**Kick-off: wheeled two-armed robot with a lifting torso**

Research labs and firms that collect handling data want a robot that works at human benches and shelves. We will build one: a humanoid upper body with two arms and a moving head, on a lift column and a wheeled base. It sells through integrators, who install and repair it on site with hand tools. Battery, wheels and grippers must come off there without dismantling the column.

Plan for 150 a year.

**Work**
- 4 kg in each hand at full reach, which is at least 750 mm from shoulder to grip.
- Picking from shelves 500 to 1,700 mm above the floor; objects up to 80 mm wide.
- Customers' own tools must fit the wrist: ISO 9409-1-50-4-M6.
- Three hours between charges at an average of 450 W, on the 48 V that our docks serve.

**Getting about**
- Indoors, on floors level within 1°, at 1.2 m/s or more where the way is clear.
- Ramps of 1 in 12, slowly and with the arms drawn in.
- Doorways 900 mm wide and 2,000 mm high.
- Base no larger than 700 x 900 mm, bumpers included.
- No more than 190 kg, unloaded.

**People**
- It works among people and will be assessed to ISO 13482.
- A power cut must not drop an arm, the torso or a held object.
- Anyone trapped must be freed without drive power.
- No cable may show outside, where it could snag.

**Money and shop**
Factory cost should stay under €45,000. We are a machine shop that became a robot builder. Tooling for the whole robot is capped at €120,000, to be earned back over the first 450. Four fitters do all assembly, so allow about 40 hours a robot.

**Design reasoning**

The hard case is 4 kg in each hand at full reach and full height, on a base that must pass a door. I start with the column, because it decides how tall everything else stands.

**A torso that climbs past its own column**

A telescopic column folds low, but it needs a second guided stage, whose play adds to the first. The 2,000 mm door leaves room for a fixed column, so I take one 1,780 mm high and run the torso up its front. With 900 mm of travel the shoulder axis goes from 972 to 1,872 mm, and at the top the head stands above the column.

The torso hangs on two steel blades, 8 mm thick, that pass through two slots 19 mm wide. One wide opening would be simpler to cut, but would need a moving curtain. A finger can still enter a slot, so the carriage runs 38 mm behind the sheet and carries contact edges that stop the lift.

Torso, arms and loads come to about 42 kg, or 412 N. A belt would be cheaper than a screw, but a broken belt drops the torso. I use a 20 x 10 ball screw and a 400 W motor with a brake. At the rated 700 N and 90% efficiency the screw asks 700 x 0.010 / (2π x 0.9) = 1.24 N m, and the motor gives 1.27. At 150 mm/s it turns at 900 rpm. Two size 20 rails stand 144 mm apart, with blocks 220 mm apart in height. They sit on an extruded spine of two closed boxes, with both seats milled in one setting.

**Fourteen joints, three sizes**

Six axes would place the hand. A seventh lets the elbow move aside near a shelf, so each arm has seven. From the shoulder to the middle of the pads is 306 + 238 + 89 + 69 + 8 + 129 = 839 mm. The load alone asks 4 x 9.81 x 0.839 = 33 N m; with the arm's own weight I estimate 58.5 N m at A1 and A2, 29.9 at the elbow and 13.6 at the wrist.

Bought complete actuators would save design time, but fourteen a robot weigh heavily on €45,000. I build the joints from frameless motors and hollow strain wave sets. Three sizes, 93, 80 and 68 mm across, give 62, 30 and 14 N m, and runs of 600, 600 and 900 a year justify jigs. With the flexspline held, the ratio is 101, so the large motor's 0.94 N m becomes 95 N m before losses, and I rate it at 65%. Its brake holds 0.9 x 101 = 91 N m. Cables pass through bores of 13, 10 and 8 mm, which a solid gearbox could not offer.

The links are hollow, curved and closed round both joints. Milled from solid, most of the block would become chips. I have them sand-cast in A356 with 3.5 mm walls and thick rings at the ends, which are then bored. Each link is symmetrical about its middle plane, so one pattern serves both arms: six patterns for twelve links. Radial screws hold each link on its hub, under a grey silicone band.

The gripper uses parallelograms, so the pads stay parallel. A 6 x 1 screw pulls a crosshead with 600 N. That gives each finger at least 300 x 16 / 46 = 104 N. Two pads at an assumed friction of 0.5 then hold 104 N against the load's 39. The screw's lead angle of 3.3° locks it without power. The wrist keeps the standard's four M6 holes free; six M3 screws of its own hold our gripper.

**A narrow base under a high load**

Four castors stand 600 mm apart lengthwise and 368 mm across, with two driven wheels between them. Mecanum wheels would move sideways, but need four motors. Rigidly mounted, my two wheels would lose grip whenever the castors straddle a dip, so each rides on a sprung slider with 15 mm of drop and 20 mm of rise.

Each spring pushes about 103 N (3.45 N/mm x 30 mm). Four of them, with the wheels' own weight, put about 530 N on the tyres. At a friction of 0.45 that is 238 N, against 165 x 9.81 x sin 4.8° = 135 N on the ramp. The motors could give 2 x 20 / 0.085 = 470 N, so grip is the limit.

A wider base would steady the robot, but also block aisles. So far I use an interlock instead, which does not help against a push. Full speed and ramps are allowed only with the torso in the lowest 170 mm of its travel and the hands drawn in. A steel vane and a safety switch prove the height. One laser scanner looks out of a 56 mm gap in front, and the second stands behind the column.

The battery holds 48 x 30 = 1,440 Wh. It lies low on the chassis plate, where its 14 kg help stability.

**Skins within €120,000**

Spread over 450 robots, the tooling may cost €267 each. I spend moulds only on the large skins: chest, back, waist, face, skull and column cap, six in PC-ABS. They need draft and openings that face the pull. Seven smaller pieces, such as the shoulder caps and the head frame, are printed in nylon. The base and column covers are 2 mm aluminium sheet, cut by laser, and bent or rolled where they are not flat. They need no moulds.

**Cables, assembly and repair**

The harness climbs in a drag chain beside the spine, crosses one slot above its blade and ends in a keyed plug under the torso. A separate 24 V rail stays live when the drives are cut. On it, buttons on the column release the lift's or the wheels' brakes, and a button on each wrist releases that arm.

The chassis is bolted up first. The column is built on its own foot and set on the deck. The torso is wired and closed on the bench, then bolted to the blades, and each arm is built outward from the shoulder. With the skirt off and two screws out, the battery slides forward. With both base shells off, each wheel leaves sideways on its carrier.

**Check against the brief**

- Payload: to be tested, because the margin is narrow. By my estimate the elbow uses 29.9 of 30 N m and the wrist 13.6 of 14; only peak torque is left for acceleration.
- Reach: met, 839 mm. Shelf heights: met by the lift's travel, but to be checked again once tipping poses are locked out. Opening: met, 90 mm.
- Wrist interface: met for bolt circle, threads, recess and pin. The rim is 66 mm across, not the standard's 63, so a tool that locates over the rim will not fit. The M6 threads are 6.5 mm deep, so a tool's screws must not reach further. The rim must be turned down to 63 mm.
- Run time: 1,440 / 450 = 3.2 h with new cells, which leaves little for ageing. To be tested.
- Speed: met, 1.5 m/s, on a level floor in the travel pose only.
- Ramp: to be tested. I estimate that the castors lift at 11.5° sideways in the travel pose.
- Level floor: to be tested. At full height and reach I estimate 5.3° sideways, and 3.9° with both arms to one side. This is the weakest point, and such poses need a floor within 1.5°. The base must grow to the allowed 700 mm, still narrower than the 750 mm over the arms, with the castors 51 mm further out a side; poses that a bystander's push still tips must be locked out. Whether the rest still serve the 1,700 mm shelf, and full reach with 4 kg, is to be checked.
- Doorway: met in the travel pose, about 750 mm over the arms and 1,780 mm high. With the torso fully up the head reaches 2,239 mm. Base: met, 598 x 790 mm, or 700 x 790 mm once widened.
- Mass: estimated at 157 kg, plus about 11 kg of steel plate and deck once widened; to be weighed.
- Power cut: brakes on all arm joints and the lift, and locking gripper screws; to be tested.
- Freeing people: to be tested. The release buttons work as long as the battery holds charge. With a flat one, the lift can still be wound up by a key in the screw's top, once the cap is off. Arms and wheels then stay locked, and the grippers stay shut. Even with charge, the lift's button only lowers the torso. The brakes and grippers must get a small backup battery, and the cap a plugged hole for the key. ISO 13482: to be tested.
- Hidden cables: missed in two places. The two bumper leads run along the underside of the floor plate for about 20 mm before they enter the base. Behind the torso, the harness shows through the open slot in the waist cover's top. The bumper leads must enter above the floor plate, through the shells, and the slot needs a lid.
- Site repair: met for battery, wheels and grippers. The chest's screws can be reached only with the lift at its top.
- Factory cost and tooling: not costed. Three joint sizes, shared link patterns, sheet covers and only six moulds serve them. Assembly hours: to be timed.

**Next**

None of these changes is in the model that follows yet. All three points hold up its release.

1. Redraw the base, then test its tilt and a push at full height.
2. Free a dummy with the battery out.
3. Correct the wrist and the cable ways before ordering parts.

design.py (build123d, millimetres) builds the pieces and their assembly, and ends with product, the parts list, where each made piece names the folder of its shop programs. Its other words: bodies: what moves as one, the first standing still; joins: how the copies of a body hold; joints: a tree, each at 0 in the pose drawn; stops: copies that meet at the end of a range; loops: pins that close a linkage; couples: gears, screws, belts and cables; rolls: how it runs on the floor; springs: their two ends; cables: drawn only; order: each copy with the way it comes from, and how far; show: about six seconds of the product at work; along: threaded on before the wire is fixed; yearly: how many are made in a year; spec: the ratings, loads, sizes and flows of such a product; drives: what moves each axis; tools: tool points with their payload. Part 1 of 6:

FILE: design.py
"""Dual-arm humanoid on a lift column: wheeled base, ball-screw lift, torso, two-axis head, two seven-axis arms with grippers."""
import functools
import math
from bisect import bisect
from collections import defaultdict
from dataclasses import dataclass
from itertools import accumulate

from build123d import *


# ---------------------------------------------------------------- sizes: arms
SHOULDER_Y, SHOULDER_Z = -80, 1342  # the A1 axis
SEAM_X, SHOULDER_X = 176, 328  # the A1 seam and the A2 axis, from the middle
UPPER_ARM, A3_SEAM = 306, 150  # from A2 to the elbow, and to the A3 seam
FOREARM, A5_SEAM = 238, 132  # from the elbow to the wrist, and to the A5 seam
A7_SEAM, FLANGE_FACE = 89, 69  # from the wrist to the A7 seam, and on to the tool flange
A2_SEAM, A4_SEAM, A6_SEAM = 6, 7, 1  # how far these seams lie off the arm's centre line
POSE = (8, 91, 15.5, 69.5, 0, 0, -2)  # A1 to A7 as drawn, from the arm stretched out sideways
LIMITS = (175, 120, 175, 130, 175, 115, 175)
LINK_WALL = 3.5
BAND_W, BAND_T, BAND_GAP, BAND_GRIP = 17.5, 1.2, 0.5, 0.7  # the grey band that hides a link's radial screws, and how far it is stretched a side
SOCKET_END, SOCKET_SCREW_Z, SOCKET_STOP, SOCKET_LIP = 8.5, 14.3, 22, 26  # above the seam
SOCKET_GAP = 52  # degrees to each side of a link's neck that have no radial screw
KEY_D, KEY_L, KEY_OUT, KEY_PLAY = 4, 6, 2.5, 0.06  # the pin in a hub that clocks the link, opposite its neck
MOUTH_DEPTH = 12  # the ring that a joint's flange is screwed to
CASE_FLANGE, PARTITION, SEAT_FLOOR, SEAT_PILOT, SEAT_L = 2.5, 3, 3.5, 2, 6
FLEX_FLANGE, RING_FLANGE, RACE_TOP, SPIGOT, SEAL_W, WAVE_W = 2, 5, 10, 1.3, 4, 0.6
RING_TOP, RACE_Z = 8, 6.7  # the output bearing: the top of its outer ring's full section, and the middle of its raceway
TUBE_SEAL_RIM, TUBE_SEAL_W, TUBE_SEAL_SEAT = 2, 3, 3.5  # the lip seal between rotor shaft and cable tube: its section, and the depth of its seat
BOARD_T, BOARD_STAND, ENCODER_GAP = 1.6, 5, 2.4  # the last from the board to the code disc: a chip of 1 and its air gap
MAGNET_GAP, MAGNET_READ = 1.8, 0.6  # likewise to the magnet ring, and how far inside its rim the angle sensor's middle lies
TUBE_BEARING_W, BRAKE_FLAT, NOTCH_W = 4, 0.7, 8  # the cable tube's rear bearing, the flat for the brake's hub, the output hub's notch
SEAT_SCREWS = (0, 120, 240)  # of the board's standoffs, and further in of the brake
LEAD_ANGLE = 60  # the way of the motor's and the brake's leads to the board
CORE_D, CORE_PITCH, CORE_LIFT = 2, 2.1, 2.8  # the arm's leads in PTFE (1 mm2, and the bus: CAN and 24 V in three cores of 0.2 mm2), and their height over a board
PLAY, GEAR_PLAY = 0.04, 0.02  # of pilots and bonded seats, and of the pilots that centre a strain wave set; off the shaft


@dataclass(frozen=True)
class Size:
    """One size of arm joint. Its axis is z; the seam lies at z = 0, the motor below it and the output above."""
    name: str
    skin: float  # the arm's diameter at this joint
    frame: int  # strain wave set: size, pitch circle, length, and the circular spline's diameter, width and bolt circle
    pitch_d: float
    length: float
    spline_d: float
    spline_w: float
    spline_pcd: float
    screw: float  # thread and number of the flange and hub screws, and the flange's bolt circle
    screws: int
    flange_pcd: float
    rollers: tuple  # the output bearing's pitch circle and its rollers' diameter
    radial: int  # screws that hold the next link on the hub
    case_d: float  # motor: housing, stator, stack, end winding, air gap, rotor bore and torque
    motor_d: float
    stack: float
    winding: float
    gap_d: float
    rotor_bore: float
    motor_nm: float
    journal: float  # rotor bearings: bore, then name, diameter and width of each
    front: tuple
    rear: tuple
    wave_seat: float
    cable_bore: float  # the cable tube's bore, and the name and diameter of its bearing
    tube_bearing: tuple
    lead_d: float  # phases, thermistor and brake in one sleeve
    brake_w: float
    brake_nm: float
    rated: float  # at 65 to 70% of 101 times the motor's torque, and within the gear's average torque of 64, 51 and 14 N m
    peak: float
    speed: float

    ring_d = property(lambda j: j.skin - 4)  # output bearing and flexspline flange
    hub_d = property(lambda j: j.skin - 9)
    crown_d = property(lambda j: j.spline_d + 6)  # the hub above its shoulder
    hub_top = property(lambda j: j.length + 4.5)
    hub_screw = property(lambda j: 2 * round((j.hub_top - j.spline_z + 1.7 * j.screw) / 2))  # its length
    spline_z = property(lambda j: j.length - j.spline_w)
    race_d = property(lambda j: j.flange_pcd - CAP_HEAD[j.screw] - 1)  # the output bearing's outer ring above its screws
    race_depth = property(lambda j: j.rollers[1] / math.sqrt(2))
    radial_angles = property(lambda j: [SOCKET_GAP + (360 - 2 * SOCKET_GAP) * k / (j.radial - 1) for k in range(j.radial)])
    tube_d = property(lambda j: j.cable_bore + 2)
    stack_top = property(lambda j: -PARTITION - 1 - j.winding)
    winding_end = property(lambda j: j.stack_top - j.stack - j.winding)
    case_end = property(lambda j: j.winding_end - 1 - j.brake_w)
    seat_end = property(lambda j: j.case_end - SEAT_FLOOR)
    boss_top = property(lambda j: j.seat_end + SEAT_L)  # the rear bearing's boss reaches into the brake
    boss_d = property(lambda j: j.rear[1] + 3)
    rear_z = property(lambda j: j.boss_top - j.rear[2])
    board_z = property(lambda j: j.seat_end - BOARD_STAND)
    encoder_z = property(lambda j: j.board_z + ENCODER_GAP)
    magnet_z = property(lambda j: j.board_z + MAGNET_GAP)
    seat_pcd = property(lambda j: j.case_d - 5.5)
    brake_pcd = property(lambda j: min(j.motor_d - 6, 42))
    shaft_end = property(lambda j: j.seat_end - 0.5)
    lead_r = property(lambda j: (j.motor_d - j.lead_d) / 2 - 1.6)
    lead_hole = property(lambda j: round(j.lead_d + 1.4, 1))
    encoder_d = property(lambda j: max(j.journal + 7, 28))
    magnet_d = property(lambda j: j.journal - 1)
    flat_x = property(lambda j: j.journal / 2 + 1 - BRAKE_FLAT)
    notch_x = property(lambda j: (j.race_d + NOTCH_W) / 2)
    board_d = property(lambda j: j.case_d - 0.8)
    board_hole = property(lambda j: j.cable_bore + 1)
    plug_x = property(lambda j: j.case_d / 4 + 4)


SHOULDER = Size("Shoulder", 93, 20, 50.8, 29, 70, 7.5, 62, 3, 8, 82, (64, 3), 10, 74, 60, 20, 4, 44, 33, 0.94, 25, ("6805", 37, 7), ("6705", 32, 4), 22, 13, ("6702", 21), 3.6, 8, 0.9, 62, 107, 120)
ELBOW = Size("Elbow", 80, 17, 43.2, 26.5, 60, 6.5, 54, 3, 8, 70, (54, 3), 8, 62, 50, 14, 4, 35, 26, 0.42, 20, ("6804", 32, 7), ("6704", 27, 4), 18, 10, ("6701", 18), 3.6, 7, 0.5, 30, 70, 150)
WRIST = Size("Wrist", 68, 14, 35.6, 23.5, 50, 6, 44, 2.5, 6, 58.5, (45, 2.5), 6, 52, 42, 12, 2.5, 29, 20, 0.21, 17, ("6803", 26, 5), ("6703", 23, 4), 15, 8, ("6700", 15), 3, 7, 0.2, 14, 36, 180)
AXES = (SHOULDER, SHOULDER, ELBOW, ELBOW, WRIST, WRIST, WRIST)


@dataclass(frozen=True)
class Link:
    """A cast arm link. Its barrel stands on z and opens upward; its neck runs along x to a round end."""
    name: str
    barrel: Size
    end: Size
    seam: float  # z of the barrel's seam
    reach: float  # x of the end's seam
    back: float  # z of the barrel's back
    motor_in_barrel: bool  # else the barrel takes a hub and the end a motor
    neck: tuple  # rows from the end to the barrel: x and z inside, x and z outside, half width, widest line, fullness inside and outside
    crown: float = 2.6  # fullness of the barrel's back

    end_x = property(lambda k: k.reach - (BAND_GAP + BAND_W if k.motor_in_barrel else CASE_FLANGE))
    face_z = property(lambda k: k.seam - (CASE_FLANGE if k.motor_in_barrel else BAND_GAP + BAND_W))


LINKS = (
    Link("Shoulder link", SHOULDER, SHOULDER, A2_SEAM, SHOULDER_X - SEAM_X, -65, True, (
        (124, 46.3, 124, -46.8, 46.4, .5, 2, 2), (112, 43, 112, -48.2, 45.3, .5, 2, 2), (100, 33, 100, -50.7, 43.2, .5, 2, 2.1),
        (88, 17, 86, -54.3, 41, .5, 2.1, 2.2), (76, 3, 70, -58, 40, .5, 2.2, 2.4), (62, -4, 50, -61.8, 39.5, .5, 2.3, 2.6))),
    Link("Upper arm link", SHOULDER, ELBOW, -A2_SEAM, A3_SEAM, -62, False, (
        (128, 39.8, 128, -41.5, 39.7, .5, 2, 2), (108, 38.5, 108, -44.5, 39.2, .49, 2, 2.1), (92, 33, 92, -47.5, 38.6, .49, 2, 2.2),
        (78, 19, 78, -50.5, 38.6, .5, 2, 2.3), (67, -2, 66, -53.5, 39, .5, 2.1, 2.4), (59, -19, 55, -56, 39.6, .45, 2.3, 2.5))),
    Link("Elbow link", ELBOW, ELBOW, A4_SEAM, UPPER_ARM - A3_SEAM, -53, True, (
        (126, 39.6, 126, -40.5, 39.8, .5, 2, 2), (110, 35, 110, -41.8, 38.3, .5, 2, 2), (97, 24, 97, -43.2, 36.5, .5, 2, 2.1),
        (84, 8, 82, -45, 35, .5, 2.1, 2.2), (70, -1, 65, -47.3, 34.3, .5, 2.2, 2.4), (54, -4, 44, -49.7, 35, .5, 2.3, 2.6))),
    Link("Forearm link", ELBOW, WRIST, -A4_SEAM, A5_SEAM, -57, False, (
        (120, 34.6, 120, -36.2, 35, .5, 2, 2), (104, 34.4, 104, -39.5, 35.4, .49, 2, 2), (88, 31.6, 88, -43.5, 35.2, .49, 2, 2.1),
        (71, 17, 71, -47.3, 34.6, .5, 2, 2.3), (59, -3, 58, -50, 35, .5, 2, 2.4), (52, -19, 48, -52.5, 35.5, .45, 2.3, 2.5)), 2.8),
    Link("Wrist link", WRIST, WRIST, A6_SEAM, FOREARM - A5_SEAM, -51, True, (
        (80, 34, 80, -35.5, 34, .5, 2, 2), (71, 29.5, 71, -37.7, 33, .5, 2, 2), (63, 16, 61, -40.8, 31.3, .52, 2, 2.1),
        (55, 0, 50, -44, 30, .54, 2, 2.3), (45, -8, 36, -48, 30.5, .52, 2.1, 2.5))),
    Link("Hand link", WRIST, WRIST, -A6_SEAM, A7_SEAM, -48, False, (
        (72, 34, 78, -36, 34, .48, 2, 2), (53, 34, 70, -37.5, 34, .47, 2.05, 2), (43, 31.5, 64, -39.2, 33.8, .47, 2.2, 2.05),
        (40, 16, 57, -41, 33.4, .5, 2.2, 2.1), (40, -3, 49, -43, 32.6, .5, 2.2, 2.2), (39.5, -15, 38, -45, 31.4, .48, 2.2, 2.35)), 2.4),
)

# ---------------------------------------------------------------- sizes: torso and head
# Rows from below: height, front and back (forward of the shoulder axis), half width
TORSO_ROWS = ((1075, 84, -76, 108, 3, 3), (1112, 89, -82, 120, 3, 3), (1160, 96, -90, 136, 2.9, 2.9), (1203, 101, -96, 151, 2.8, 2.8), (1250, 105, -101, 164, 2.6, 2.7),
              (1295, 106, -104, 169, 2.5, 2.6), (1342, 102, -104, 171, 2.4, 2.5), (1388, 92, -97, 169, 2.3, 2.4), (1410, 83, -90, 161, 2.3, 2.3), (1426, 75, -83, 146, 2.2, 2.2),
              (1442, 63, -74, 120, 2.1, 2.1), (1455, 52, -64, 93, 2, 2), (1466, 46, -55, 65, 2, 2), (1474, 43, -48, 50, 2, 2), (1486, 42, -43, 43, 2, 2),
              (1505, 41, -41, 41.5, 2, 2), (1525, 41, -41, 41, 2, 2), (1545, 37, -37, 37, 2, 2))
HEAD_ROWS = ((1500, 58, 14, 13, 2, 2), (1504, 75, -16, 29, 2, 2), (1517, 87, -48, 49, 2.1, 2), (1534, 94, -66, 62, 2.2, 2.1), (1558, 98, -79, 72, 2.3, 2.2),
             (1585, 100, -88, 79, 2.4, 2.2), (1616, 100, -92, 81.5, 2.4, 2.2), (1643, 97, -91, 79.5, 2.4, 2.2), (1667, 89, -84, 72.5, 2.3, 2.2),
             (1684, 78, -73, 63, 2.2, 2.2), (1701, 54, -49, 42, 2.1, 2.1), (1707, 33, -28, 24, 2, 2), (1709, 13, -8, 8, 2, 2))
SHELL_WALL, SHELL_GAP, DRAFT = 3, 0.5, 1  # the shells part at the neck's axis, where they are widest
WELL_D, TOWER_WALL, TOWER_FLOOR, BOSS_D, PILOT_D = 10, 2, 3, 8, 3.3  # screw towers, and bosses for tapping screws
CHEST_HEM, CHEST_HEM_R, BACK_HEM = 1088, 360, 1108  # the lower edge: an arc in front, level behind
COLLAR_R, NECK_TOP = 66, 1535
CAP_HALF_Y, CAP_HALF_Z = 62, 84  # the oval round each shoulder
GRILLE_Z, GRILLE_PITCH, GRILLE_HOLE, GRILLE_COLUMNS, GRILLE_ROWS = 1322, 4.1, 2.6, 19, 5
SPEAKER_W, SPEAKER_H, SPEAKER_T, SPEAKER_FRONT = 82, 26, 12, 96
CHEST_BOSSES, CHEST_BOSS_FRONT, BACK_BOSSES = ((140, 1270), (104, 1418)), 40, (1160, 1275)  # x and height; how far forward they end; heights
WAIST_W, WAIST_R, WAIST_Y, WAIST_Z, WAIST_EDGE, WAIST_DRAFT = 198, 81, -85, 1018, 14, 1
CHEEK_X, CHEEK_TOP, CHEEK_LINE = 81, 954, (1.5, 0.8)  # the lines that set off the waist's cheeks underneath: width and depth
FRAME_X, FRAME_T, FRAME_W, FRAME_SHIN, FRAME_LOW, FRAME_TOP = 71, 10, 100, 15, 955, 1398  # the torso's side plates
SHELF_Z, SHELF_SCREW_Y = (1120, FRAME_TOP - FRAME_T), 35
MOUNT_PCD, MOUNT_SPIGOT, MOUNT_BORE = 78, 60, 50
VISOR_W, VISOR_H, VISOR_Z, VISOR_FRONT, VISOR_T = 107, 26, 1613, 101, 2
JAW_Z, CHIN_Z, CHIN_FRONT = 1538, 1503, 76  # the line between the white head and the dark throat
PITCH_Z, SERVO, SERVO_NOSE, HORN_T, HORN_D = 1517, (40, 21, 40), 10, 4, 36  # pitch axis; servo's length, width and height, its shaft from its end
PITCH_AHEAD = 10  # the pitch axis lies ahead of the yaw axis, so that the bowed chin passes over the shoulders
NECK_POST, NECK_POST_L, NECK_POST_WALL = 45, 36, 3  # a square tube between the two servos
HEAD_BOSSES, HEAD_BOSS_FRONT, HEAD_WALL_T, CAMERA, CAMERA_BACK = ((48, 1580), (48, 1650)), 62, 5, (90, 25, 25), 70

# ---------------------------------------------------------------- sizes: grippers (z along the tool, x across the fingers)
ADAPTER_D, ADAPTER_T, ADAPTER_PCD, ADAPTER_SCREWS = 64, 8, 55, 6
ISO_PCD, ISO_RECESS, ISO_PIN = 50, 31.5, 6  # ISO 9409-1-50-4-M6
ADAPTER_BORE, ADAPTER_SPIGOT = 24, 4  # the motor's tail passes through into the tool flange
BUTTONS = (("Teach button", 15, 90, 52), ("Side button", 12, 20, 47), ("Side button", 12, 160, 47))  # diameter, angle and z on the tool flange
PINHOLE_D, PINHOLE_Z = 1.5, 45  # below each side button
TOOL_WALL, TOOL_STAND = 11, 20  # the tool flange's face, and the standoffs of the tool board behind it
TOOL_PLUGS = {"bus": (-15, 0), "gripper": (15, 1.5), "buttons": (-16, 12)}  # on the tool board
PALM_W, PALM_L, PALM_GAP, PALM_T = 48, 45, 23, 3  # the block at the root, and the two plates
PALM_WALL, PALM_LEG, PALM_CORNER, PALM_SCREW_X = 6, 10, 3, 19  # the block is a U round the motor
WING_W, PLATE_L, NOSE_W, NOSE_L, WAIST_BLEND = 102, 89, 23, 8.5, 18
PIVOT_X, PIVOT_Z, PIVOT_STEP, PIN_D = 33, 68, 13, 3
KNUCKLE_L, KNUCKLE_W, KNUCKLE_T, CRANK_R = 46, 7, 3, 16
KNUCKLE_ANGLE, CRANK_LEAD = 12, 7.5  # outward as drawn; how far the crank is turned from square to its link
FINGER_H, TIP_H, TIP_L, TIP_T, PAD_T = 15.6, 20, 26, 6, 2
OPENING = 75  # as drawn; 90 at the most
PIVOT_BUSH, ROOT_PIN_L, KNUCKLE_PIN_L = (PIN_D, 4.5, 3), 30, 22  # bore, diameter and length of the bushes in plates and fingers
GEARMOTOR_D, GEARMOTOR_L, GEARMOTOR_PILOT, GEARMOTOR_PCD, GEARMOTOR_TURN = 22, 70, 9, 17, 130  # the last: the angle of its two screws
LEAD_SCREW_D, LEAD_SCREW_PITCH, LEAD_NUT_D, LEAD_NUT_FLANGE = 6, 1, 9, (11, 2)
CROSSHEAD_L, CROSSHEAD_PIN_Z = 16, 12.5
ROD_PLACE, ROD_BUSH, ROD_L, ROD_SEAT = (8.5, 3.5), (4, 5.5, 4), 45, 5  # the crosshead's two guide rods, on a diagonal, and how deep they sit in the palm

# ---------------------------------------------------------------- sizes: column and lift
COLUMN_W, COLUMN_FLAT, COLUMN_FRONT, COLUMN_BACK, COLUMN_BEVEL = 295, 240, 70, 270, 50
ROOF_FRONT, ROOF_BACK, ROOF_DROP, ROOF_T, RIDGE_R, EAVES_R = 1730, 1780, 35, 3, 7, 2.5
ROOF_SCREW_X, ROOF_SCREW_Y = 51, (110, 194)
SLOT_X, SLOT_W, SLOT_LOW, SLOT_TOP = 86.5, 19, 530, 1678
SHEET_T, COVER_R, ANGLE_W, ANGLE_HOLE = 2, 6, 15, 9  # the covers' sheet and the inside radius of its bends; the angles that take the rear cover's screws
RIB_X, RIB_W, RIB_WALL = 58, 25, 2  # two square tubes behind the strip between the slots
LIFT_DOWN, LIFT_UP = 370, 530  # from the height as drawn; waist and blades stop 34 or more from the slots' ends, and 25 with a buffer squeezed
TRAVEL_DROP, VANE, HEIGHT_SWITCH = 200, (20, 4, 200), (26, 40, 12)  # the lift travels this far below the height as drawn, or lower; the vane and the switch that prove it
FOOT_W, FOOT_FRONT, FOOT_T, SPINE_TOP, CROWN_T = 250, COLUMN_FRONT + SHEET_T + RIB_W, 15, 1700, 12
SPINE_IN, SPINE_OUT, SPINE_FRONT, SPINE_BACK, SPINE_WEB, SPINE_WALL, SPINE_FACE = 45, 100, 155, 230, 200, 5, 9
RAIL_X, RAIL_W, RAIL_H, RAIL_LOW, RAIL_L, RAIL_PITCH = 72, 20, 17.5, 415, 1280, 60  # size 20 profile rail
RAIL_SHOULDER, SPINE_PIN = 2, (5, 16)  # the depth of the rails' milled seats, and the dowels in the spine's ends
GREASE_Z, GREASE_HOLE, LIMIT_LEAD = 1400, 25, 15  # the hole in the spine for a grease gun; how far ahead of its buffer a limit sensor trips
LIFT_EDGE = (24, 30, 20)  # contact edges on the carriage's corners, behind the slots
BLOCK_W, BLOCK_L, BLOCK_H, BLOCK_HOLES, BLOCK_Z = 44, 77.5, 30, (16, 18), (880, 1100)
CARRIAGE_W, CARRIAGE_T, CARRIAGE_LOW, CARRIAGE_TOP, NOTCH_TOP = 196, 15, 840, 1140, 1074
BLADE_T, BLADE_H, BLADE_FRONT, BLADE_BACK = 8, 90, -82, 129
SCREW_Y, SCREW_D, SCREW_LEAD, JOURNAL_D = 155, 20, 10, 15
NUT_D, NUT_PCD, NUT_Z, NUT_BLOCK = 36, 47, 970, (64, 56, 40)
BELL_D, BELL_TOP, MOTOR_W, MOTOR_L, MOTOR_PILOT, MOTOR_PCD = 84, 440, 60, 150, 50, 70
SUPPORT_PILOT, SUPPORT_PCD, SUPPORT_W = 40, 50, 52  # FK15 and FF15 end supports
BUFFER_D, BUFFER_L = 20, 30  # it gives 9 under the drive's peak force and the torso's weight; rails and chain leave 22 or more
CHAIN_X, CHAIN_W, CHAIN_H, CHAIN_FRONT, CHAIN_R, CHAIN_START, CHAIN_END, CHAIN_BEND = 115, 26, 18, 132, 44, 1086, 1150, 1360
STOP_Z, POWER_Z, SERVICE_Z, PANEL_HOLE, BUTTON_DEPTH, LEGEND_T = 1300, 1200, 1120, 22.3, 47, 0.5  # on the column's back
RELEASE_Z = (1040, 980)  # the buttons that lift the brakes of the lift and of the wheels

# ---------------------------------------------------------------- sizes: base
BASE_W, BASE_L, BASE_R, DECK_Z, DECK_T, DECK_EDGE = 568, 760, 100, 328, 12, 4
BUMPER_LOW, BUMPER_H, BUMPER_T = 28, 21, 15
SKIRT_LOW, GAP_LOW, GAP_TOP, LIP_T, LIP_BEVEL = 30, 219, 275, 10, 9
GAP_BACK, GAP_BEVEL = -130, 18  # how deep the scanner's gap is
SCOOP_W, SCOOP_FLAT, SCOOP_LOW, SCOOP_DEPTH, SCOOP_BLOCK, SCOOP_BLEND = 256, 168, 186, 13, 28, 30
HUMP_W, HUMP_FLAT, HUMP_TOP = 170, 86, 205  # the scoop's slope swells over the camera's window
CAMERA_WINDOW, CAMERA_WINDOW_Z, LIGHT_BAR, LIGHT_BAR_Z = (86, 13.5), 196, (183, 15.5), 139
KICK_W, KICK_FLAT, KICK_TOP = 300, 170, 81
SONAR, SONAR_Z, SONAR_ANGLE, SONAR_RIM = (58, 28), 302, 37.5, 1.5
PANEL, PANEL_X, PANEL_Z = (74, 27), -172, 246
PANEL_PLAY = 0.5  # of what is set into a laser-cut opening
SCANNER_Y, SCANNER_W, SCANNER_BASE, SCANNER_D, SCANNER_RIB, SCANNER_BEVEL = 72 - BASE_L / 2, 72, 20, 58, 19, 3
FLOOR_Z, FLOOR_T, CHASSIS_Z, CHASSIS_T = 33, 8, 100, 6
WHEEL_X, WHEEL_D, WHEEL_W = 215, 170, 50
CASTOR_X, CASTOR_Y, CASTOR_D, CASTOR_W, CASTOR_TREAD, CASTOR_TRAIL, CASTOR_HOLES, CASTOR_ROOM = 184, 300, 75, 58, 15, 25, 23, 146
SLIDER_X, SLIDER, SLIDER_Z, GUIDE_Y, GUIDE_D, BUSH_D = 148, (40, 200, 55), 56, 50, 16, 20
CARRIER_T, CARRIER_EAR, CARRIER_BOSS, CARRIER_SCREW_Y, CARRIER_SCREW_Z = 10, (2, 40), 70, 92, (12, 32)  # a wheel's carrier; heights over the slider's underside
CARRIER_PIN, CARRIER_PIN_Y, PIN_PLAY, PIN_SLOT = (6, 16), 72, 0.03, 2  # its dowels, their play, and how far one hole is drawn out
CABLE_SLOT, MOTOR_CABLE_D, CLIP_AT = (20, 36), 6, (110, 0)  # the slider's slot for the motor's cable, and that cable's clip
SPRING_D, SPRING_WIRE, SPRING_L, SPRING_FREE, SPRING_COILS, BUMP_TRAVEL, SEAT_T = 28, 2.8, 76, 106, 11, 20, 4  # the four springs take a quarter of the weight
POSTS, POST_D, SILL_POSTS = ((255, -112), (255, 112), (90, 320)), 25, (140, -225)
SOFFIT_POSTS, THIN_POST_D = ((150, 50 - BASE_L / 2), (225, -170)), 16
BATTERY, BATTERY_Y = (220, 350, 90), -108
BATTERY_LUG, BATTERY_LUG_X, EAR_T, FORK_Y, FORK_PIN = (20, 30, 24), 138, 3, -28, (6, 10)  # two ears hold it in front, two forks behind
CLIFF, CLIFF_WINDOW, CLIFF_EYE = (40, 20, 20), 14, 18  # a cliff sensor, and the ways for its beam through steel and through the soffit
CLIFF_FRONT, CLIFF_SPLAY, CLIFF_REAR_R = (250, -300), 10, 80  # the front pair on the soffit, turned outward; the rear pair on the diagonals of the chassis plate's corners
REAR_SCANNER_Y, SCANNER_LEAD, SCANNER_HOLE = 340, 20, 16  # the second scanner stands on the deck, behind the column
POWER_BOARD, POWER_BOARD_Y, POWER_BOARD_STAND = (120, 70), 105, 8
FAN_X, FAN_Z, FAN_W, FAN_T, FAN_HOLES, CHARGE_Z = -50, 215, 80, 15, 35.75, 150


# ---------------------------------------------------------------- features that many pieces share
UP, DOWN = (0, 0, 1), (0, 0, -1)
ON_BASE = (Align.CENTER, Align.CENTER, Align.MIN)
PITCH = {2: .4, 2.5: .45, 3: .5, 4: .7, 5: .8, 6: 1, 8: 1.25, 10: 1.5}  # ISO 261, coarse
CLEAR = {2: 2.4, 2.5: 2.9, 3: 3.4, 4: 4.5, 5: 5.5, 6: 6.6, 8: 9, 10: 11}  # ISO 273, medium
CAP_HEAD = {2: 3.8, 2.5: 4.5, 3: 5.5, 4: 7, 5: 8.5, 6: 10, 8: 13, 10: 16}  # ISO 4762
BUTTON_HEAD = {2.5: 4.7, 3: 5.7, 4: 7.6, 5: 9.5, 6: 10.5, 8: 14}  # ISO 7380
FLAT_HEAD = 2.24  # ISO 10642, times the thread
FLUSH = 0.25  # how far a countersunk head lies under the face


@dataclass(frozen=True)
class Bore:
    """A drilled hole: its mouth, its direction, its size and the depth that has this size."""
    at: tuple
    along: tuple
    d: float
    depth: float
    kind: str = "drill"  # or "tap" or "ream"
    blind: bool = False
    sink: float = 0  # diameter of a 90 degree countersink
    recess: tuple = ()  # diameter and depth of a counterbore
    spare: float = 2.5  # pitches of drilled hole under a blind thread

    drill_d = property(lambda h: h.d - PITCH[h.d] if h.kind == "tap" else h.d - 0.2 * (h.kind == "ream"))
    drill_depth = property(lambda h: h.depth + h.blind * (h.spare * PITCH[h.d] if h.kind == "tap" else 0.5 * (h.kind == "ream")))
    point = property(lambda h: h.drill_d / 2 / math.tan(math.radians(59)))


def clear(at, along, thread, depth, sunk=False, recess=0):
    return Bore(tuple(at), tuple(along), CLEAR[thread], depth, sink=(FLAT_HEAD * thread + 2 * FLUSH) * sunk, recess=(CAP_HEAD[thread] + 1, recess) if recess else ())


def tapped(at, along, thread, depth, blind=True):
    return Bore(tuple(at), tuple(along), thread, depth, "tap", blind)


def every(holes):
    """The holes of a piece that lists them by their purpose."""
    return [h for some in holes.values() for h in some]


def polar(r, degrees, z=0):
    return r * math.cos(math.radians(degrees)), r * math.sin(math.radians(degrees)), z


def spaced(count, first=0):
    return [first + 360 * k / count for k in range(count)]


def corners(x, y):
    return [(a * x, b * y) for a in (-1, 1) for b in (-1, 1)]


def spun(outline):
    """The solid of an (r, z) outline about z."""
    return Solid.revolve(Face(Wire.make_polygon([(r, 0, z) for r, z in outline])), 360, Axis.Z)


def tube(outer, inner, z0, z1, edge=0):
    """The outline of a ring between two diameters, with its edges broken."""
    a, b = inner / 2, outer / 2
    if not edge:
        return [(a, z0), (b, z0), (b, z1), (a, z1)]
    return [(a, z0 + edge), (a + edge, z0), (b - edge, z0), (b, z0 + edge), (b, z1 - edge), (b - edge, z1), (a + edge, z1), (a, z1 - edge)]


def turn(outline, mode=Mode.ADD):
    """Revolves an (r, z) outline about z, in the part that is being built."""
    with BuildSketch(Plane.XZ) as sketch:
        Polygon(*outline, align=None)
    revolve(sketch.sketch, Axis.Z, mode=mode)


def drill(holes):
    """Cuts holes in the part that is being built; a blind one ends in the drill's point."""
    tools = []
    for h in holes:
        r, core = h.d / 2, h.drill_d / 2
        mouth = [(h.sink / 2, -0.3), (h.sink / 2, 0), (r, h.sink / 2 - r)] if h.sink else [(r, -0.3)]
        if h.recess:
            mouth = [(h.recess[0] / 2, -0.3), (h.recess[0] / 2, h.recess[1]), (r, h.recess[1])]
        below = [(core, h.depth), (core, h.drill_depth)] * (h.kind != "drill") + [(0, h.drill_depth + h.point)]
        end = [(r, h.depth), *below] if h.blind else [(r, h.depth + 0.5), (0, h.depth + 0.5)]
        tools.append(Plane(h.at, z_dir=h.along) * spun([(0, -0.3), *mouth, *end]))
    add(tools, mode=Mode.SUBTRACT)


def threads(holes):
    """The tapped holes of a bought unit, as the parts list gives them."""
    return [{"male": False, "d": h.d, "pitch": PITCH[h.d], "from": list(h.at), "to": list(Vector(h.at) + Vector(h.along) * h.depth)} for h in holes if h.kind == "tap"]


def make_turned(outline, holes=()):
    with BuildPart() as part:
        turn(outline)
        if holes:
            drill(holes)
    return part.part


def make_screw(standard, d, length):
    """A socket screw: its shank points down from the face that bears on the work."""
    r, tip = d / 2, 0.12 * d
    if standard == "ISO4762":
        head, top = [(r, 0), (CAP_HEAD[d] / 2, 0), (CAP_HEAD[d] / 2, 0.9 * d), (CAP_HEAD[d] / 2 - 0.1 * d, d)], d
    elif standard == "ISO7380":
        head, top = [(r, 0), (BUTTON_HEAD[d] / 2, 0), (BUTTON_HEAD[d] / 2, 0.08 * d), (0.38 * BUTTON_HEAD[d], 0.33 * d), (0.22 * BUTTON_HEAD[d], 0.55 * d)], 0.55 * d
    elif standard == "TAPPING":
        head, top, tip = [(r, 0), (0.95 * d, 0), (0.95 * d, 0.45 * d), (0.62 * d, 0.8 * d)], 0.8 * d, 0.35 * d
    else:
        head, top = [(r, r - FLAT_HEAD * r), (FLAT_HEAD * r, 0)], 0
    with BuildPart() as screw:
        turn([(0, -length), (r - tip, -length), (r, tip - length), *head, (0, top)])
        with BuildSketch(Plane.XY.offset(top)):
            RegularPolygon(0.36 * d, 6)
        extrude(amount=-0.4 * d, mode=Mode.SUBTRACT)
    return screw.part


# ---------------------------------------------------------------- lofted bodies
AROUND = 28  # points round a section


def section(px, pz, qx, qz, half, mid, full_p, full_q):
    """Evenly spaced points round a section that runs from p to q in the XZ plane, half wide to each side, and widest at mid."""
    p, q, fine = Vector(px, 0, pz), Vector(qx, 0, qz), []
    centre = p + (q - p) * mid
    for k in range(141):
        c, s = -math.cos(k * math.pi / 140), math.sin(k * math.pi / 140)
        tip, n = (p, full_p) if c > 0 else (q, full_q)
        r = (abs(c) ** n + abs(s) ** n) ** (-1 / n)
        fine.append(centre + (tip - centre) * (r * abs(c)) + Vector(0, half * r * s, 0))
    run = [0, *accumulate((b - a).length for a, b in zip(fine, fine[1:]))]
    spots = [(bisect(run, s := run[-1] * 2 * k / AROUND) - 1, s) for k in range(1, AROUND // 2)]
    side = [fine[i] + (fine[i + 1] - fine[i]) * ((s - run[i]) / (run[i + 1] - run[i])) for i, s in spots]
    return [q, *side, p, *(Vector(v.X, -v.Y, v.Z) for v in side[::-1])]


def sections(rows, count, fairing):
    """Sections at even steps, on curves that pass through the rows and never overshoot them; each pass of fairing evens out their bumps."""
    steps = [math.hypot(*(v - u for u, v in zip(a[:5], b[:5]))) for a, b in zip(rows, rows[1:])]
    rates = [[(v - u) / h for u, v in zip(a, b)] for a, b, h in zip(rows, rows[1:], steps)]
    slopes = [rates[0], *([2 * p * q / (p + q) if p * q > 0 else 0 for p, q in zip(a, b)] for a, b in zip(rates, rates[1:])), rates[-1]]
    out = []
    for i in range(count):
        s, k = i * sum(steps) / (count - 1), 0
        while k < len(steps) - 1 and s > steps[k]:
            s, k = s - steps[k], k + 1
        t, h = s / steps[k], steps[k]
        out.append(section(*((1 + 2 * t) * (1 - t) ** 2 * a + t * (1 - t) ** 2 * h * p + t * t * (3 - 2 * t) * b + t * t * (t - 1) * h * q
                             for a, b, p, q in zip(rows[k], rows[k + 1], slopes[k], slopes[k + 1]))))
    for _ in range(fairing):
        out[1:-1] = [[(a + b * 2 + c) / 4 for a, b, c in zip(*three)] for three in zip(out, out[1:], out[2:])]
    return out


def inset(rings, wall):
    """The sections moved in by wall, square to the surface; the first and the last stay flat."""
    out = []
    for i, ring in enumerate(rings):
        before, after = rings[max(i - 1, 0)], rings[min(i + 1, len(rings) - 1)]
        inward = [(ring[(k + 1) % AROUND] - ring[k - 1]).cross(after[k] - before[k]).normalized() for k in range(AROUND)]
        sign = math.copysign(wall, inward[AROUND // 4].dot(Vector(0, -1, 0)) or 1)
        moved = [v + n * sign for v, n in zip(ring, inward)]
        if i in (0, len(rings) - 1):
            normal = (ring[AROUND // 2] - ring[0]).cross(Vector(0, 1, 0)).normalized()
            level = sum(v.dot(normal) for v in moved) / AROUND
            moved = [v + normal * (level - v.dot(normal)) for v in moved]
        out.append(moved)
    return out


def half_curve(ring, way):
    points = [Vector(v.X, v.Y * way, v.Z) for v in ring[:AROUND // 2 + 1]]
    across = Vector(0, (ring[1] - ring[0]).length * way, 0)
    return Edge.make_spline(points, [across, -across], parameters=list(range(len(points))), scale=False)


@functools.cache
def lofted(rows, count, fairing, wall=0):
    """A smooth solid through the rows, or with wall the room inside it."""
    rings = inset(sections(rows, count, fairing), wall) if wall else sections(rows, count, fairing)
    sides = [Shell.make_loft([Wire([half_curve(ring, way)]) for ring in rings]).face() for way in (1, -1)]
    ends = [Face(Wire([half_curve(ring, way) for way in (1, -1)])) for ring in (rings[0], rings[-1])]
    return Solid(Shell(sides + ends)).fix()


def link_body(link, wall=0):
    """A link's skin: from its round end along the neck, and fanning round the barrel's back to the barrel's round face."""
    r, e, top, back = link.barrel.skin / 2, link.end.skin / 2, link.face_z, link.back
    deep = top - back
    if link.motor_in_barrel:
        barrel = ((r + 6, top - 7, .55 * r, back + .7, .91 * r, .53, 2.2, 2.6), (r + 2, top - 5, -.1 * r, back, .975 * r, .58, 2.05, 2.8),
                  (r + .7, top - 3.4, -.66 * r, back + 1.2, r, .58, 2, 2.75), (r + .2, top - 2.2, -.96 * r, back + .2 * deep, r, .52, 2, 2.3),
                  (r, top - 1.1, -r, top - .36 * deep, r, .5, 2, 2))
    else:
        barrel = ((r + 4.5, top - 3.5, .62 * r, back + 2, .9 * r, .45, 2.5, 2.6), (r + 2.2, top - 3.8, .05 * r, back, .96 * r, .5, 2.15, link.crown),
                  (r + .9, top - 2.8, -.5 * r, back + 2.5, .99 * r, .54, 2, link.crown * .7 + .6), (r + .3, top - 1.9, -.86 * r, back + .33 * deep, r, .53, 2, link.crown * .3 + 1.4),
                  (r, top - 1, -.985 * r, top - .34 * deep, r, .5, 2, 2))
    return lofted(((link.end_x, e, link.end_x, -e, e, .5, 2, 2), *link.neck, *barrel, (r, top, -r, top, r, .5, 2, 2)), 30, 3, wall)


def upright(rows, count, wall=0):
    """The torso's or the head's skin, standing on the neck's axis and widest there, but for the chin."""
    solid = lofted(tuple((z, front, z, back, half, front / (front - back) if back < -0.6 * front else .5, *fullness) for z, front, back, half, *fullness in rows), count, 1, wall)
    return Plane((0, SHOULDER_Y, 0), x_dir=(0, 0, 1), z_dir=(0, -1, 0)) * solid


def arm_frames(side):
    """Where the six links of one arm lie, and the way in which each of its seven axes counts; side is -1 for the robot's right arm."""
    axes = []

    def turned(a, b, degrees):
        axes.append(a.cross(b))
        c, s = math.cos(math.radians(degrees)), math.sin(math.radians(degrees))
        return a * c + b * s, b * c - a * s
    out = Vector(side, 0, 0)
    down, ahead = turned(Vector(0, 0, -1), Vector(0, -1, 0), POSE[0])
    upper, inward = turned(out, down, POSE[1])
    bend, elbow_axis = turned(ahead, inward, POSE[2])
    fore, up = turned(upper, bend, POSE[3])
    shoulder = Vector(side * SHOULDER_X, SHOULDER_Y, SHOULDER_Z)
    elbow = shoulder + upper * UPPER_ARM
    wrist = elbow + fore * FOREARM
    up, wrist_axis = turned(up, -elbow_axis, POSE[4])
    hand, up = turned(fore, up, POSE[5])
    return [Plane(at, x_dir=x, z_dir=z).location for at, x, z in (
        (shoulder, -out, ahead), (shoulder, upper, -ahead), (elbow, -upper, elbow_axis), (elbow, fore, -elbow_axis), (wrist, -fore, wrist_axis), (wrist, hand, -wrist_axis))], [*axes, hand * -side]


# ---------------------------------------------------------------- plates and folded sheet
@dataclass(frozen=True)
class Fold:
    """An upright sheet that is bent along a plan: the corners of its outer face, turning left, and the inside radius at each.
    Its flat is drawn with x along the sheet and y as the height."""
    path: tuple
    radii: tuple
    t: float = SHEET_T

    @functools.cached_property
    def layout(self):
        """The flat legs (start, direction, length, place in the flat) and the bends (centre, radius, degrees, k, place in the flat, allowance)."""
        points = [Vector(p) for p in self.path]
        ways = [(b - a).normalized() for a, b in zip(points, points[1:])]
        angles = [a.get_angle(b) for a, b in zip(ways, ways[1:])]
        backs = [0, *((r + self.t) * math.tan(math.radians(a) / 2) for r, a in zip(self.radii, angles)), 0]
        legs, bends, s = [], [], 0
        for k, way in enumerate(ways):
            start, length = points[k] + way * backs[k], (points[k + 1] - points[k]).length - backs[k] - backs[k + 1]
            legs.append((start, way, length, s))
            s += length
            if k < len(angles):
                r = self.radii[k]
                factor = 0.38 if r <= self.t else 0.43 if r <= 3 * self.t else 0.5
                bends.append((start + way * length + Vector(-way.Y, way.X) * (r + self.t), r, angles[k], factor, s, math.radians(angles[k]) * (r + factor * self.t)))
                s += bends[-1][-1]
        return legs, bends

    length = property(lambda f: sum(f.layout[0][-1][2:]))

    def along(self, leg, x, y):
        """Where a point of the plan lies in the flat."""
        start, way, _, s = self.layout[0][leg]
        return s + (Vector(x, y) - start).dot(way)

    def plane(self, leg):
        """The flat's place when that leg lies in it; its z points outward from the inner face."""
        start, way, _, s = self.layout[0][leg]
        out = Vector(way.Y, -way.X)
        return Plane(start - way * s - out * self.t, x_dir=way, z_dir=out)


def make_folded(fold, flat, holes=()):
    """Bends a flat pattern. A window inside a rolled corner is cut along the radii."""
    (legs, bends), face = fold.layout, flat.face()

    def strip(s, length):
        return (face & Pos(s + length / 2, 0) * Face.make_rect(length, 4000)).faces()
    with BuildPart() as sheet:
        add([Solid.extrude(fold.plane(k) * f, fold.plane(k).z_dir * fold.t) for k, (_, _, length, s) in enumerate(legs) for f in strip(s, length)])
        for k, (centre, r, angle, _, s, allowance) in enumerate(bends):
            zone = strip(s, allowance)[0]
            box, axis = zone.bounding_box(), Plane(centre, x_dir=fold.plane(k).z_dir, z_dir=UP)
            add(axis * Solid.revolve(Face(Wire.make_polygon([(a, 0, z) for a, z in tube(2 * (r + fold.t), 2 * r, box.min.Y, box.max.Y)])), angle, Axis.Z))
            for window in zone.inner_wires():
                rim = [(angle * (p.X - s) / allowance, p.Y) for p in (window @ (i / 48) for i in range(48))]
                middle = sum(a for a, _ in rim) / len(rim)
                ends = [Wire([Edge.make_spline([polar(d / math.cos(math.radians(a - middle)), a, z) for a, z in rim], periodic=True, parameters=list(range(49)))]) for d in (r - 10, r + 10)]
                add(axis * Solid.make_loft(ends, True), mode=Mode.SUBTRACT)
        if holes:
            drill(holes)
    return sheet.part


def make_plate(outline, thickness, holes=()):
    with BuildPart() as plate:
        extrude(outline, amount=thickness, dir=UP)
        if holes:
            drill(holes)
    return plate.part


def make_block(size, holes=(), corner=0):
    """A block that stands on z = 0."""
    with BuildPart() as block:
        with BuildSketch():
            RectangleRounded(size[0], size[1], corner) if corner else Rectangle(size[0], size[1])
        extrude(amount=size[2])
        if holes:
            drill(holes)
    return block.part


def pane_outline(opening):
    with BuildSketch() as pane:
        SlotOverall(opening[0] - 0.3, opening[1] - 0.3)
    return pane.sketch


def make_pane(opening):
    return make_plate(pane_outline(opening), VISOR_T)


def rod(start, end, d):
    start, end = Vector(start), Vector(end)
    return Solid.make_cylinder(d / 2, (end - start).length, Plane(start, z_dir=end - start))


def tapered(start, way, length, d, draft=DRAFT):
    """A rod that is d across at its start, and grows with draft along its way."""
    return Solid.make_cone(d / 2, d / 2 + length * math.tan(math.radians(draft)), length, Plane(start, z_dir=way))


def tower(tip, way, well=WELL_D, draft=DRAFT):
    """A hollow screw post from its tip to a shell's wall: its outside, and the room in it with the screw's hole."""
    floor = Vector(tip) + Vector(way) * TOWER_FLOOR
    return tapered(tip, way, 170, well + 2 * TOWER_WALL, draft), tapered(floor, way, 170, well, draft).fuse(tapered(tip, way, TOWER_FLOOR + 1, CLEAR[4], draft))


def brick(x, y, z):
    """The box between two values on each axis."""
    return Solid.make_box(x[1] - x[0], y[1] - y[0], z[1] - z[0], Plane((x[0], y[0], z[0])))


def both(points):
    """Points and their mirror images in x."""
    return [(side * x, *rest) for x, *rest in points for side in (-1, 1)]


# ---------------------------------------------------------------- arm joints: made pieces, all
def case_outline(j):
    rim, body, bore, end = j.skin / 2 - 0.2, (j.case_d - PLAY) / 2, j.motor_d / 2 + 0.025, j.case_end - SEAT_PILOT
    seat, step, pilot = j.front[1] / 2 + 0.015, j.front[2] - PARTITION, (j.spline_d + 2 - GEAR_PLAY) / 2
    top, seal, stack_rim = step + 1 + SEAL_W, j.journal / 2 + 4, j.motor_d / 2 - 1.2
    return [(bore, end + 0.5), (bore + 0.5, end), (body - 0.6, end), (body, end + 0.6), (body, -CASE_FLANGE), (rim - 0.5, -CASE_FLANGE), (rim, 0.5 - CASE_FLANGE),
            (rim, -0.5), (rim - 0.5, 0), (pilot, 0), (pilot, 0.7), (pilot - 0.3, 1), (seat + 2, 1), (seat + 2, top - 0.5), (seat + 1.5, top), (seal + 0.4, top),
            (seal, top - 0.4), (seal, step + 1), (seal - 1, step + 1), (seal - 1, step), (seat, step), (seat, 0.4 - PARTITION), (seat + 0.4, -PARTITION),
            (stack_rim, -PARTITION), (stack_rim, j.stack_top), (bore, j.stack_top)]


def flange_points(j, z):
    return [polar(j.flange_pcd / 2, a, z) for a in spaced(j.screws, 180 / j.screws)]


def spline_points(j, z):
    return [polar(j.spline_pcd / 2, a, z) for a in spaced(j.screws, 180 / j.screws)]


def case_holes(j):
    return [*(clear(p, DOWN, j.screw, CASE_FLANGE) for p in flange_points(j, 0)),
            *(tapped(polar(j.seat_pcd / 2, a, j.case_end - SEAT_PILOT), UP, 2.5, 7.5) for a in SEAT_SCREWS)]


def make_motor_housing(j):
    with BuildPart() as housing:
        turn(case_outline(j))
        drill(case_holes(j))
    return housing.part


def seat_outline(j):
    body, pilot, boss, seat = j.case_d / 2 - 0.3, j.motor_d / 2, j.boss_d / 2, j.rear[1] / 2 + 0.01
    floor, shoulder = j.rear_z - WAVE_W, j.case_end - SEAT_PILOT
    return [(seat - 1.3, j.seat_end), (body - 0.3, j.seat_end), (body, j.seat_end + 0.3), (body, shoulder), (pilot, shoulder), (pilot, j.case_end - 0.4), (pilot - 0.4, j.case_end),
            (boss, j.case_end), (boss, j.boss_top - 0.3), (boss - 0.3, j.boss_top), (seat + 0.4, j.boss_top), (seat, j.boss_top - 0.4), (seat, floor), (seat - 1.3, floor)]


def seat_holes(j):
    return [*(clear(polar(j.seat_pcd / 2, a, j.seat_end), UP, 2.5, SEAT_FLOOR - SEAT_PILOT) for a in SEAT_SCREWS),
            *(clear(polar(j.brake_pcd / 2, a, j.seat_end), UP, 2, SEAT_FLOOR) for a in SEAT_SCREWS),
            Bore(polar(j.lead_r, LEAD_ANGLE, j.seat_end), UP, j.lead_hole, SEAT_FLOOR)]


def make_rear_seat(j):
    with BuildPart() as seat:
        turn(seat_outline(j))
        drill(seat_holes(j))
    return seat.part

def shaft_outline(j):
    bore, journal, wave, rotor = j.tube_d / 2 + 1, j.journal / 2 + 0.005, j.wave_seat / 2 + 0.015, (j.rotor_bore - 0.03) / 2
    rotor_end, seat, floor = j.stack_top - j.stack, j.tube_bearing[1] / 2 + 0.015, j.shaft_end + TUBE_BEARING_W
    seal, seal_floor = j.tube_d / 2 + TUBE_SEAL_RIM, floor + TUBE_SEAL_SEAT
    return [(bore, seal_floor + 0.3), (bore + 0.3, seal_floor), (seal, seal_floor), (seal, floor + 0.3), (seal + 0.15, floor), (seat, floor), (seat, j.shaft_end + 0.3), (seat + 0.3, j.shaft_end),
            (journal - 0.3, j.shaft_end), (journal, j.shaft_end + 0.3), (journal, j.boss_top), (j.journal / 2 + 1, j.boss_top),
            (j.journal / 2 + 1, rotor_end - rotor + j.journal / 2 + 1), (rotor, rotor_end), (rotor, j.stack_top), (j.rotor_bore / 2 + 1, j.stack_top),
            (j.rotor_bore / 2 + 1, -PARTITION - 1), (j.journal / 2 + 1.5, -PARTITION - 1), (j.journal / 2 + 1.5, -PARTITION), (journal, -PARTITION),
            (journal, j.spline_z - 0.3), (journal - 0.3, j.spline_z), (wave, j.spline_z), (wave, j.length - 0.4), (wave - 0.4, j.length), (bore, j.length)]


def make_rotor_shaft(j):
    with BuildPart() as shaft:
        turn(shaft_outline(j))
        add(brick((j.flat_x, j.journal), (-j.journal, j.journal), (j.shaft_end, j.case_end + j.brake_w)), mode=Mode.SUBTRACT)
    return shaft.part


def hub_outline(j):
    skirt, crown, bore, eye, low = (j.hub_d - PLAY) / 2, j.crown_d / 2, (j.spline_d + GEAR_PLAY) / 2, j.tube_d / 2 + 0.05, SOCKET_END + 0.5
    relief, race = j.spline_pcd / 2 - 3, j.race_d / 2 + 0.5
    return [(bore, RACE_TOP + 1), (bore + 0.5, RACE_TOP + 0.5), (race, RACE_TOP + 0.5), (race, low), (skirt - 0.3, low), (skirt, low + 0.3), (skirt, SOCKET_STOP - 0.3),
            (skirt - 0.3, SOCKET_STOP), (crown, SOCKET_STOP), (crown, j.length), (crown - 3, j.hub_top), (eye, j.hub_top), (eye, j.length + 1.3), (eye + 0.3, j.length + 1),
            (relief, j.length + 1), (relief, j.length), (bore, j.length)]


def hub_holes(j):
    wall = (j.hub_d - j.spline_d) / 2
    return [*(clear(p, DOWN, j.screw, j.hub_top - j.length) for p in spline_points(j, j.hub_top)),
            *(tapped(polar(j.hub_d / 2, a, SOCKET_SCREW_Z), polar(-1, a), 3, wall, False) for a in j.radial_angles),
            Bore((-j.hub_d / 2, 0, SOCKET_SCREW_Z), (1, 0, 0), KEY_D - 0.02, wall, "ream")]


def make_output_hub(j):
    """Its notch is turned over each flange screw in turn, so that a whole joint comes out of its link."""
    with BuildPart() as hub:
        turn(hub_outline(j))
        drill(hub_holes(j))
        with BuildSketch():
            with Locations((j.notch_x + NOTCH_W, 0)):
                SlotCenterToCenter(2 * NOTCH_W, NOTCH_W)
        extrude(amount=j.hub_top, mode=Mode.SUBTRACT)
    return hub.part


def cable_tube_outline(j, play=PLAY):
    """Its skin is ground for the seal's lip. The magnet ring is bonded flush with its rear end, and sets the bearing; both mouths are eased for the leads."""
    bore, skin = j.cable_bore / 2, (j.tube_d - play) / 2
    return [(bore, j.magnet_z + 0.4), (bore + 0.4, j.magnet_z), (skin - 0.3, j.magnet_z), (skin, j.magnet_z + 0.3), (skin, j.hub_top - 0.3), (skin - 0.3, j.hub_top),
            (bore + 0.4, j.hub_top), (bore, j.hub_top - 0.4)]


def make_cable_tube(j):
    with BuildPart() as sleeve:
        turn(cable_tube_outline(j))
    return sleeve.part


def make_band(j):
    with BuildPart() as band:
        with BuildSketch(Plane.XY.offset(BAND_GAP)):
            Circle(j.skin / 2)
            Circle(j.skin / 2 - BAND_T - BAND_GRIP, mode=Mode.SUBTRACT)
        extrude(amount=BAND_W)
    return band.part


def make_driver_board(j):
    with BuildPart() as board:
        with BuildSketch():
            Circle(j.board_d / 2)
            Circle(j.board_hole / 2, mode=Mode.SUBTRACT)
            with Locations(*(polar(j.seat_pcd / 2, a) for a in SEAT_SCREWS)):
                Circle(1.35, mode=Mode.SUBTRACT)
        extrude(amount=BOARD_T)
    return board.part


# ---------------------------------------------------------------- arm joints: bought pieces, all
def make_stator(j):
    outer, inner, low = j.motor_d / 2, j.gap_d / 2, j.stack_top - j.stack
    coil, high = outer - 1.8, j.stack_top + j.winding
    return make_turned([(inner, low), (inner + 0.6, j.winding_end), (coil - 0.6, j.winding_end), (coil, low), (outer, low), (outer, j.stack_top), (coil, j.stack_top),
                        (coil - 0.6, high), (inner + 0.6, high), (inner, j.stack_top)])


def make_rotor(j):
    return make_turned(tube(j.gap_d - 1.2, j.rotor_bore, j.stack_top - j.stack, j.stack_top))


def make_flexspline(j):
    """The hat: a thin cup whose rim carries the teeth, a diaphragm and a flange, whose spigot centres the output bearing."""
    cup, pilot, top = 0.4965 * j.pitch_d, j.spline_d / 2 + 1, FLEX_FLANGE + SPIGOT
    return make_turned([(pilot, 0), (j.ring_d / 2, 0), (j.ring_d / 2, FLEX_FLANGE), (pilot + 1, FLEX_FLANGE), (pilot + 1, top - 0.3), (pilot + 0.7, top), (pilot, top), (pilot, FLEX_FLANGE),
                        (cup + 0.8, FLEX_FLANGE), (cup, FLEX_FLANGE + 0.8), (cup, j.length - 0.3), (cup - 0.6, j.length - 0.3), (cup - 0.6, FLEX_FLANGE + 0.5),
                        (cup + 0.5, FLEX_FLANGE - 0.6), (pilot, FLEX_FLANGE - 0.6)], [clear(p, DOWN, j.screw, FLEX_FLANGE) for p in flange_points(j, FLEX_FLANGE)])


def make_circular_spline(j):
    """Its spigot centres it in the output bearing's inner ring."""
    teeth, spigot, low = 0.501 * j.pitch_d, (j.pitch_d + 3 - GEAR_PLAY) / 2, j.spline_z - SPIGOT
    return make_turned([(teeth, low), (spigot - 0.3, low), (spigot, low + 0.3), (spigot, j.spline_z), (j.spline_d / 2, j.spline_z), (j.spline_d / 2, j.length), (teeth, j.length)],
                       [clear(p, DOWN, j.screw, j.spline_w) for p in spline_points(j, j.length)])


def make_wave_generator(j):
    rim, balls, top = 0.4965 * j.pitch_d - 0.7, 0.41 * j.pitch_d, j.length - 0.5
    return make_turned([(j.wave_seat / 2, j.spline_z), (rim, j.spline_z), (rim, top), (balls + 1.2, top), (balls + 1.2, top - 2), (balls - 1.2, top - 2), (balls - 1.2, top), (j.wave_seat / 2, top)])


def make_output_bearing_outer(j):
    """The raceway lies well inside the circle of the screws, whose heads sit in pockets of the ring's full section."""
    bore, race, recess, floor = j.rollers[0] / 2 + 0.05, j.race_d / 2, (j.spline_d + 4 + GEAR_PLAY) / 2, FLEX_FLANGE + SPIGOT + 0.2
    with BuildPart() as ring:
        turn([(bore, floor), (recess, floor), (recess, FLEX_FLANGE), (j.ring_d / 2, FLEX_FLANGE), (j.ring_d / 2, RING_TOP), (race, RING_TOP), (race, RACE_TOP), (bore, RACE_TOP),
              (bore, RACE_Z + j.race_depth), (bore + j.race_depth, RACE_Z), (bore, RACE_Z - j.race_depth)])
        with BuildSketch(Plane.XY.offset(RING_FLANGE)):
            with PolarLocations(j.flange_pcd / 2 + j.screw, j.screws, 180 / j.screws):
                SlotCenterToCenter(2 * j.screw, CAP_HEAD[j.screw] + 0.6)
        extrude(amount=RING_TOP - RING_FLANGE, mode=Mode.SUBTRACT)
        drill([clear(p, DOWN, j.screw, RING_FLANGE - FLEX_FLANGE) for p in flange_points(j, RING_FLANGE)])
    return ring.part


def inner_ring_holes(j):
    """They end above the raceway."""
    return [tapped(p, DOWN, j.screw, j.hub_screw - j.hub_top + j.spline_z + 1) for p in spline_points(j, j.spline_z)]


def make_output_bearing_inner(j):
    """It is stepped: close round the flexspline's cup at the raceway, and at the threads as wide as the hub and the tips of its radial screws allow."""
    cup, bore, race, low, ledge = j.pitch_d / 2 + 0.6, j.pitch_d / 2 + 1.5, j.rollers[0] / 2 - 0.05, FLEX_FLANGE + 0.8, RACE_TOP + 0.3
    rim = min(j.spline_d / 2 - 0.2, j.skin / 2 - BAND_T - 8.5)
    return make_turned([(cup, low), (race, low), (race, RACE_Z - j.race_depth), (race - j.race_depth, RACE_Z), (race, RACE_Z + j.race_depth), (race, ledge), (rim, ledge), (rim, j.spline_z),
                        (bore, j.spline_z), (bore, ledge + 1), (cup, ledge)], inner_ring_holes(j))


def make_bearing_ring(bore, outside, width, inner):
    part = 0.32 * (outside - bore)
    return make_turned(tube(bore + part, bore, 0, width) if inner else tube(outside, bore + part + 0.2, 0, width))


def make_code_ring(j):
    """The motor's reflective code disc. Its hub stops against the rear bearing's inner ring."""
    bore, hub, rim, back = (j.journal + 0.05) / 2, j.journal / 2 + 0.85, j.encoder_d / 2, j.encoder_z + 1.2
    return make_turned([(bore, j.encoder_z), (rim, j.encoder_z), (rim, back), (hub, back), (hub, j.rear_z), (bore, j.rear_z)])


def make_magnet_ring(j):
    """The output's two-pole magnet. Its hub stops against the inner ring of the tube's bearing."""
    bore, hub, rim, back = j.tube_d / 2, j.tube_d / 2 + 0.7, j.magnet_d / 2, j.shaft_end - 0.6
    return make_turned([(bore, j.magnet_z), (rim, j.magnet_z), (rim, back), (hub, back), (hub, j.shaft_end), (bore, j.shaft_end)])


def make_board_bush(j):
    """It lines the board's middle hole; its rim lies on z = 0."""
    r, low = j.board_hole / 2, -BOARD_T - 0.3
    return make_turned([(r - 0.7, low), (r - 0.2, low), (r + 0.02, -BOARD_T), (r + 0.02, 0), (r + 0.7, 0), (r + 0.7, 0.7), (r, 0.7), (r - 0.7, 0)])


def brake_holes(j):
    return [*(tapped(polar(j.brake_pcd / 2, a, j.case_end), UP, 2, 5) for a in SEAT_SCREWS), Bore(polar(j.lead_r, LEAD_ANGLE, j.case_end), UP, j.lead_d + 0.4, j.brake_w)]


def make_brake_body(j):
    """Coil and springs round the rear seat's boss, which centres them; armature and counter plate, with the slot that the disc runs in."""
    bore, rim, low, top = j.rear[1] / 2 - 0.5, j.motor_d / 2 - 0.5, j.case_end, j.case_end + j.brake_w
    slot, pilot, lip = j.brake_pcd / 2 - 2, j.boss_d / 2 + PLAY, j.boss_top + 0.2
    return make_turned([(bore, lip), (pilot, lip), (pilot, low), (rim, low), (rim, top), (bore, top), (bore, top - 0.9), (slot, top - 0.9), (slot, top - 2.3), (bore, top - 2.3)], brake_holes(j))


def make_brake_disc(j):
    """With its hub, whose bore has a flat."""
    hub, low, top, rim = j.rear[1] / 2 - 1, j.boss_top + 0.5, j.case_end + j.brake_w, j.brake_pcd / 2 - 2.5
    with BuildPart() as disc:
        turn([(0, low), (hub, low), (hub, top - 2.2), (rim, top - 2.2), (rim, top - 1), (hub, top - 1), (hub, top), (0, top)])
        with BuildSketch(Plane.XY.offset(j.case_end)):
            Circle((j.journal + 2 + PLAY) / 2)
            with Locations((j.flat_x + PLAY, 0)):
                Rectangle(2, j.journal, align=(Align.MIN, Align.CENTER), mode=Mode.SUBTRACT)
        extrude(amount=j.brake_w, mode=Mode.SUBTRACT)
    return disc.part


def standoff_threads(length):
    return [{"male": True, "d": 2.5, "pitch": PITCH[2.5], "from": [0, 0, 0], "to": [0, 0, -8]}, *threads([tapped((0, 0, length), DOWN, 2.5, 4.5)])]


def make_standoff(length):
    with BuildPart() as standoff:
        with BuildSketch():
            RegularPolygon(2, 6, major_radius=False)
        extrude(amount=length)
        turn([(0, -8), (1.25, -8), (1.25, 0), (0, 0)])
        turn([(0, length - 4.5), (1.25, length - 4.5), (1.25, length), (0, length)], Mode.SUBTRACT)
    return standoff.part


# ---------------------------------------------------------------- arm links
def link_seats(link):
    """The frames, in a link's coordinates, of the joint whose hub it sits on and of the joint whose motor it holds, each with its size."""
    way = 1 if link.motor_in_barrel else -1
    barrel = Plane((0, 0, link.seam), x_dir=(1, 0, 0), z_dir=(0, 0, way)).location
    end = Plane((link.reach, 0, 0), x_dir=(0, 0, -1), z_dir=(-way, 0, 0)).location
    return ((end, link.end), (barrel, link.barrel)) if link.motor_in_barrel else ((barrel, link.barrel), (end, link.end))


def carried(at, holes):
    return [Bore(tuple((at * Pos(h.at)).position), tuple((at * Pos(h.along)).position - at.position), h.d, h.depth, h.kind, h.blind, h.sink, h.recess) for h in holes]


def socket_holes(j):
    return [clear(polar(j.skin / 2 - BAND_T, a, SOCKET_SCREW_Z), polar(-1, a), 3, (j.skin - j.hub_d) / 2 - BAND_T, True) for a in j.radial_angles]


def key_slot(j):
    """The slot in a socket's rim for the hub's pin."""
    half = (KEY_D + KEY_PLAY) / 2
    return brick((-j.skin / 2, 1 - j.hub_d / 2), (-half, half), (SOCKET_END - 1, SOCKET_SCREW_Z + KEY_D / 2 + 0.3))


def mouth_holes(j):
    return [tapped(p, DOWN, j.screw, 8) for p in flange_points(j, -CASE_FLANGE)]


def socket_bore(j):
    """The (r, z) steps of the bore that slips over a hub, from its mouth inward."""
    r = j.hub_d / 2
    return [(r + 0.4, SOCKET_END), (r, SOCKET_END + 0.4), (r, SOCKET_STOP), (j.crown_d / 2 + 0.4, SOCKET_STOP), (j.crown_d / 2 + 0.4, SOCKET_LIP)]


def mouth_bore(j):
    r = j.case_d / 2
    return [(r + 0.4, -CASE_FLANGE), (r, -CASE_FLANGE - 0.4), (r, -CASE_FLANGE - MOUTH_DEPTH)]
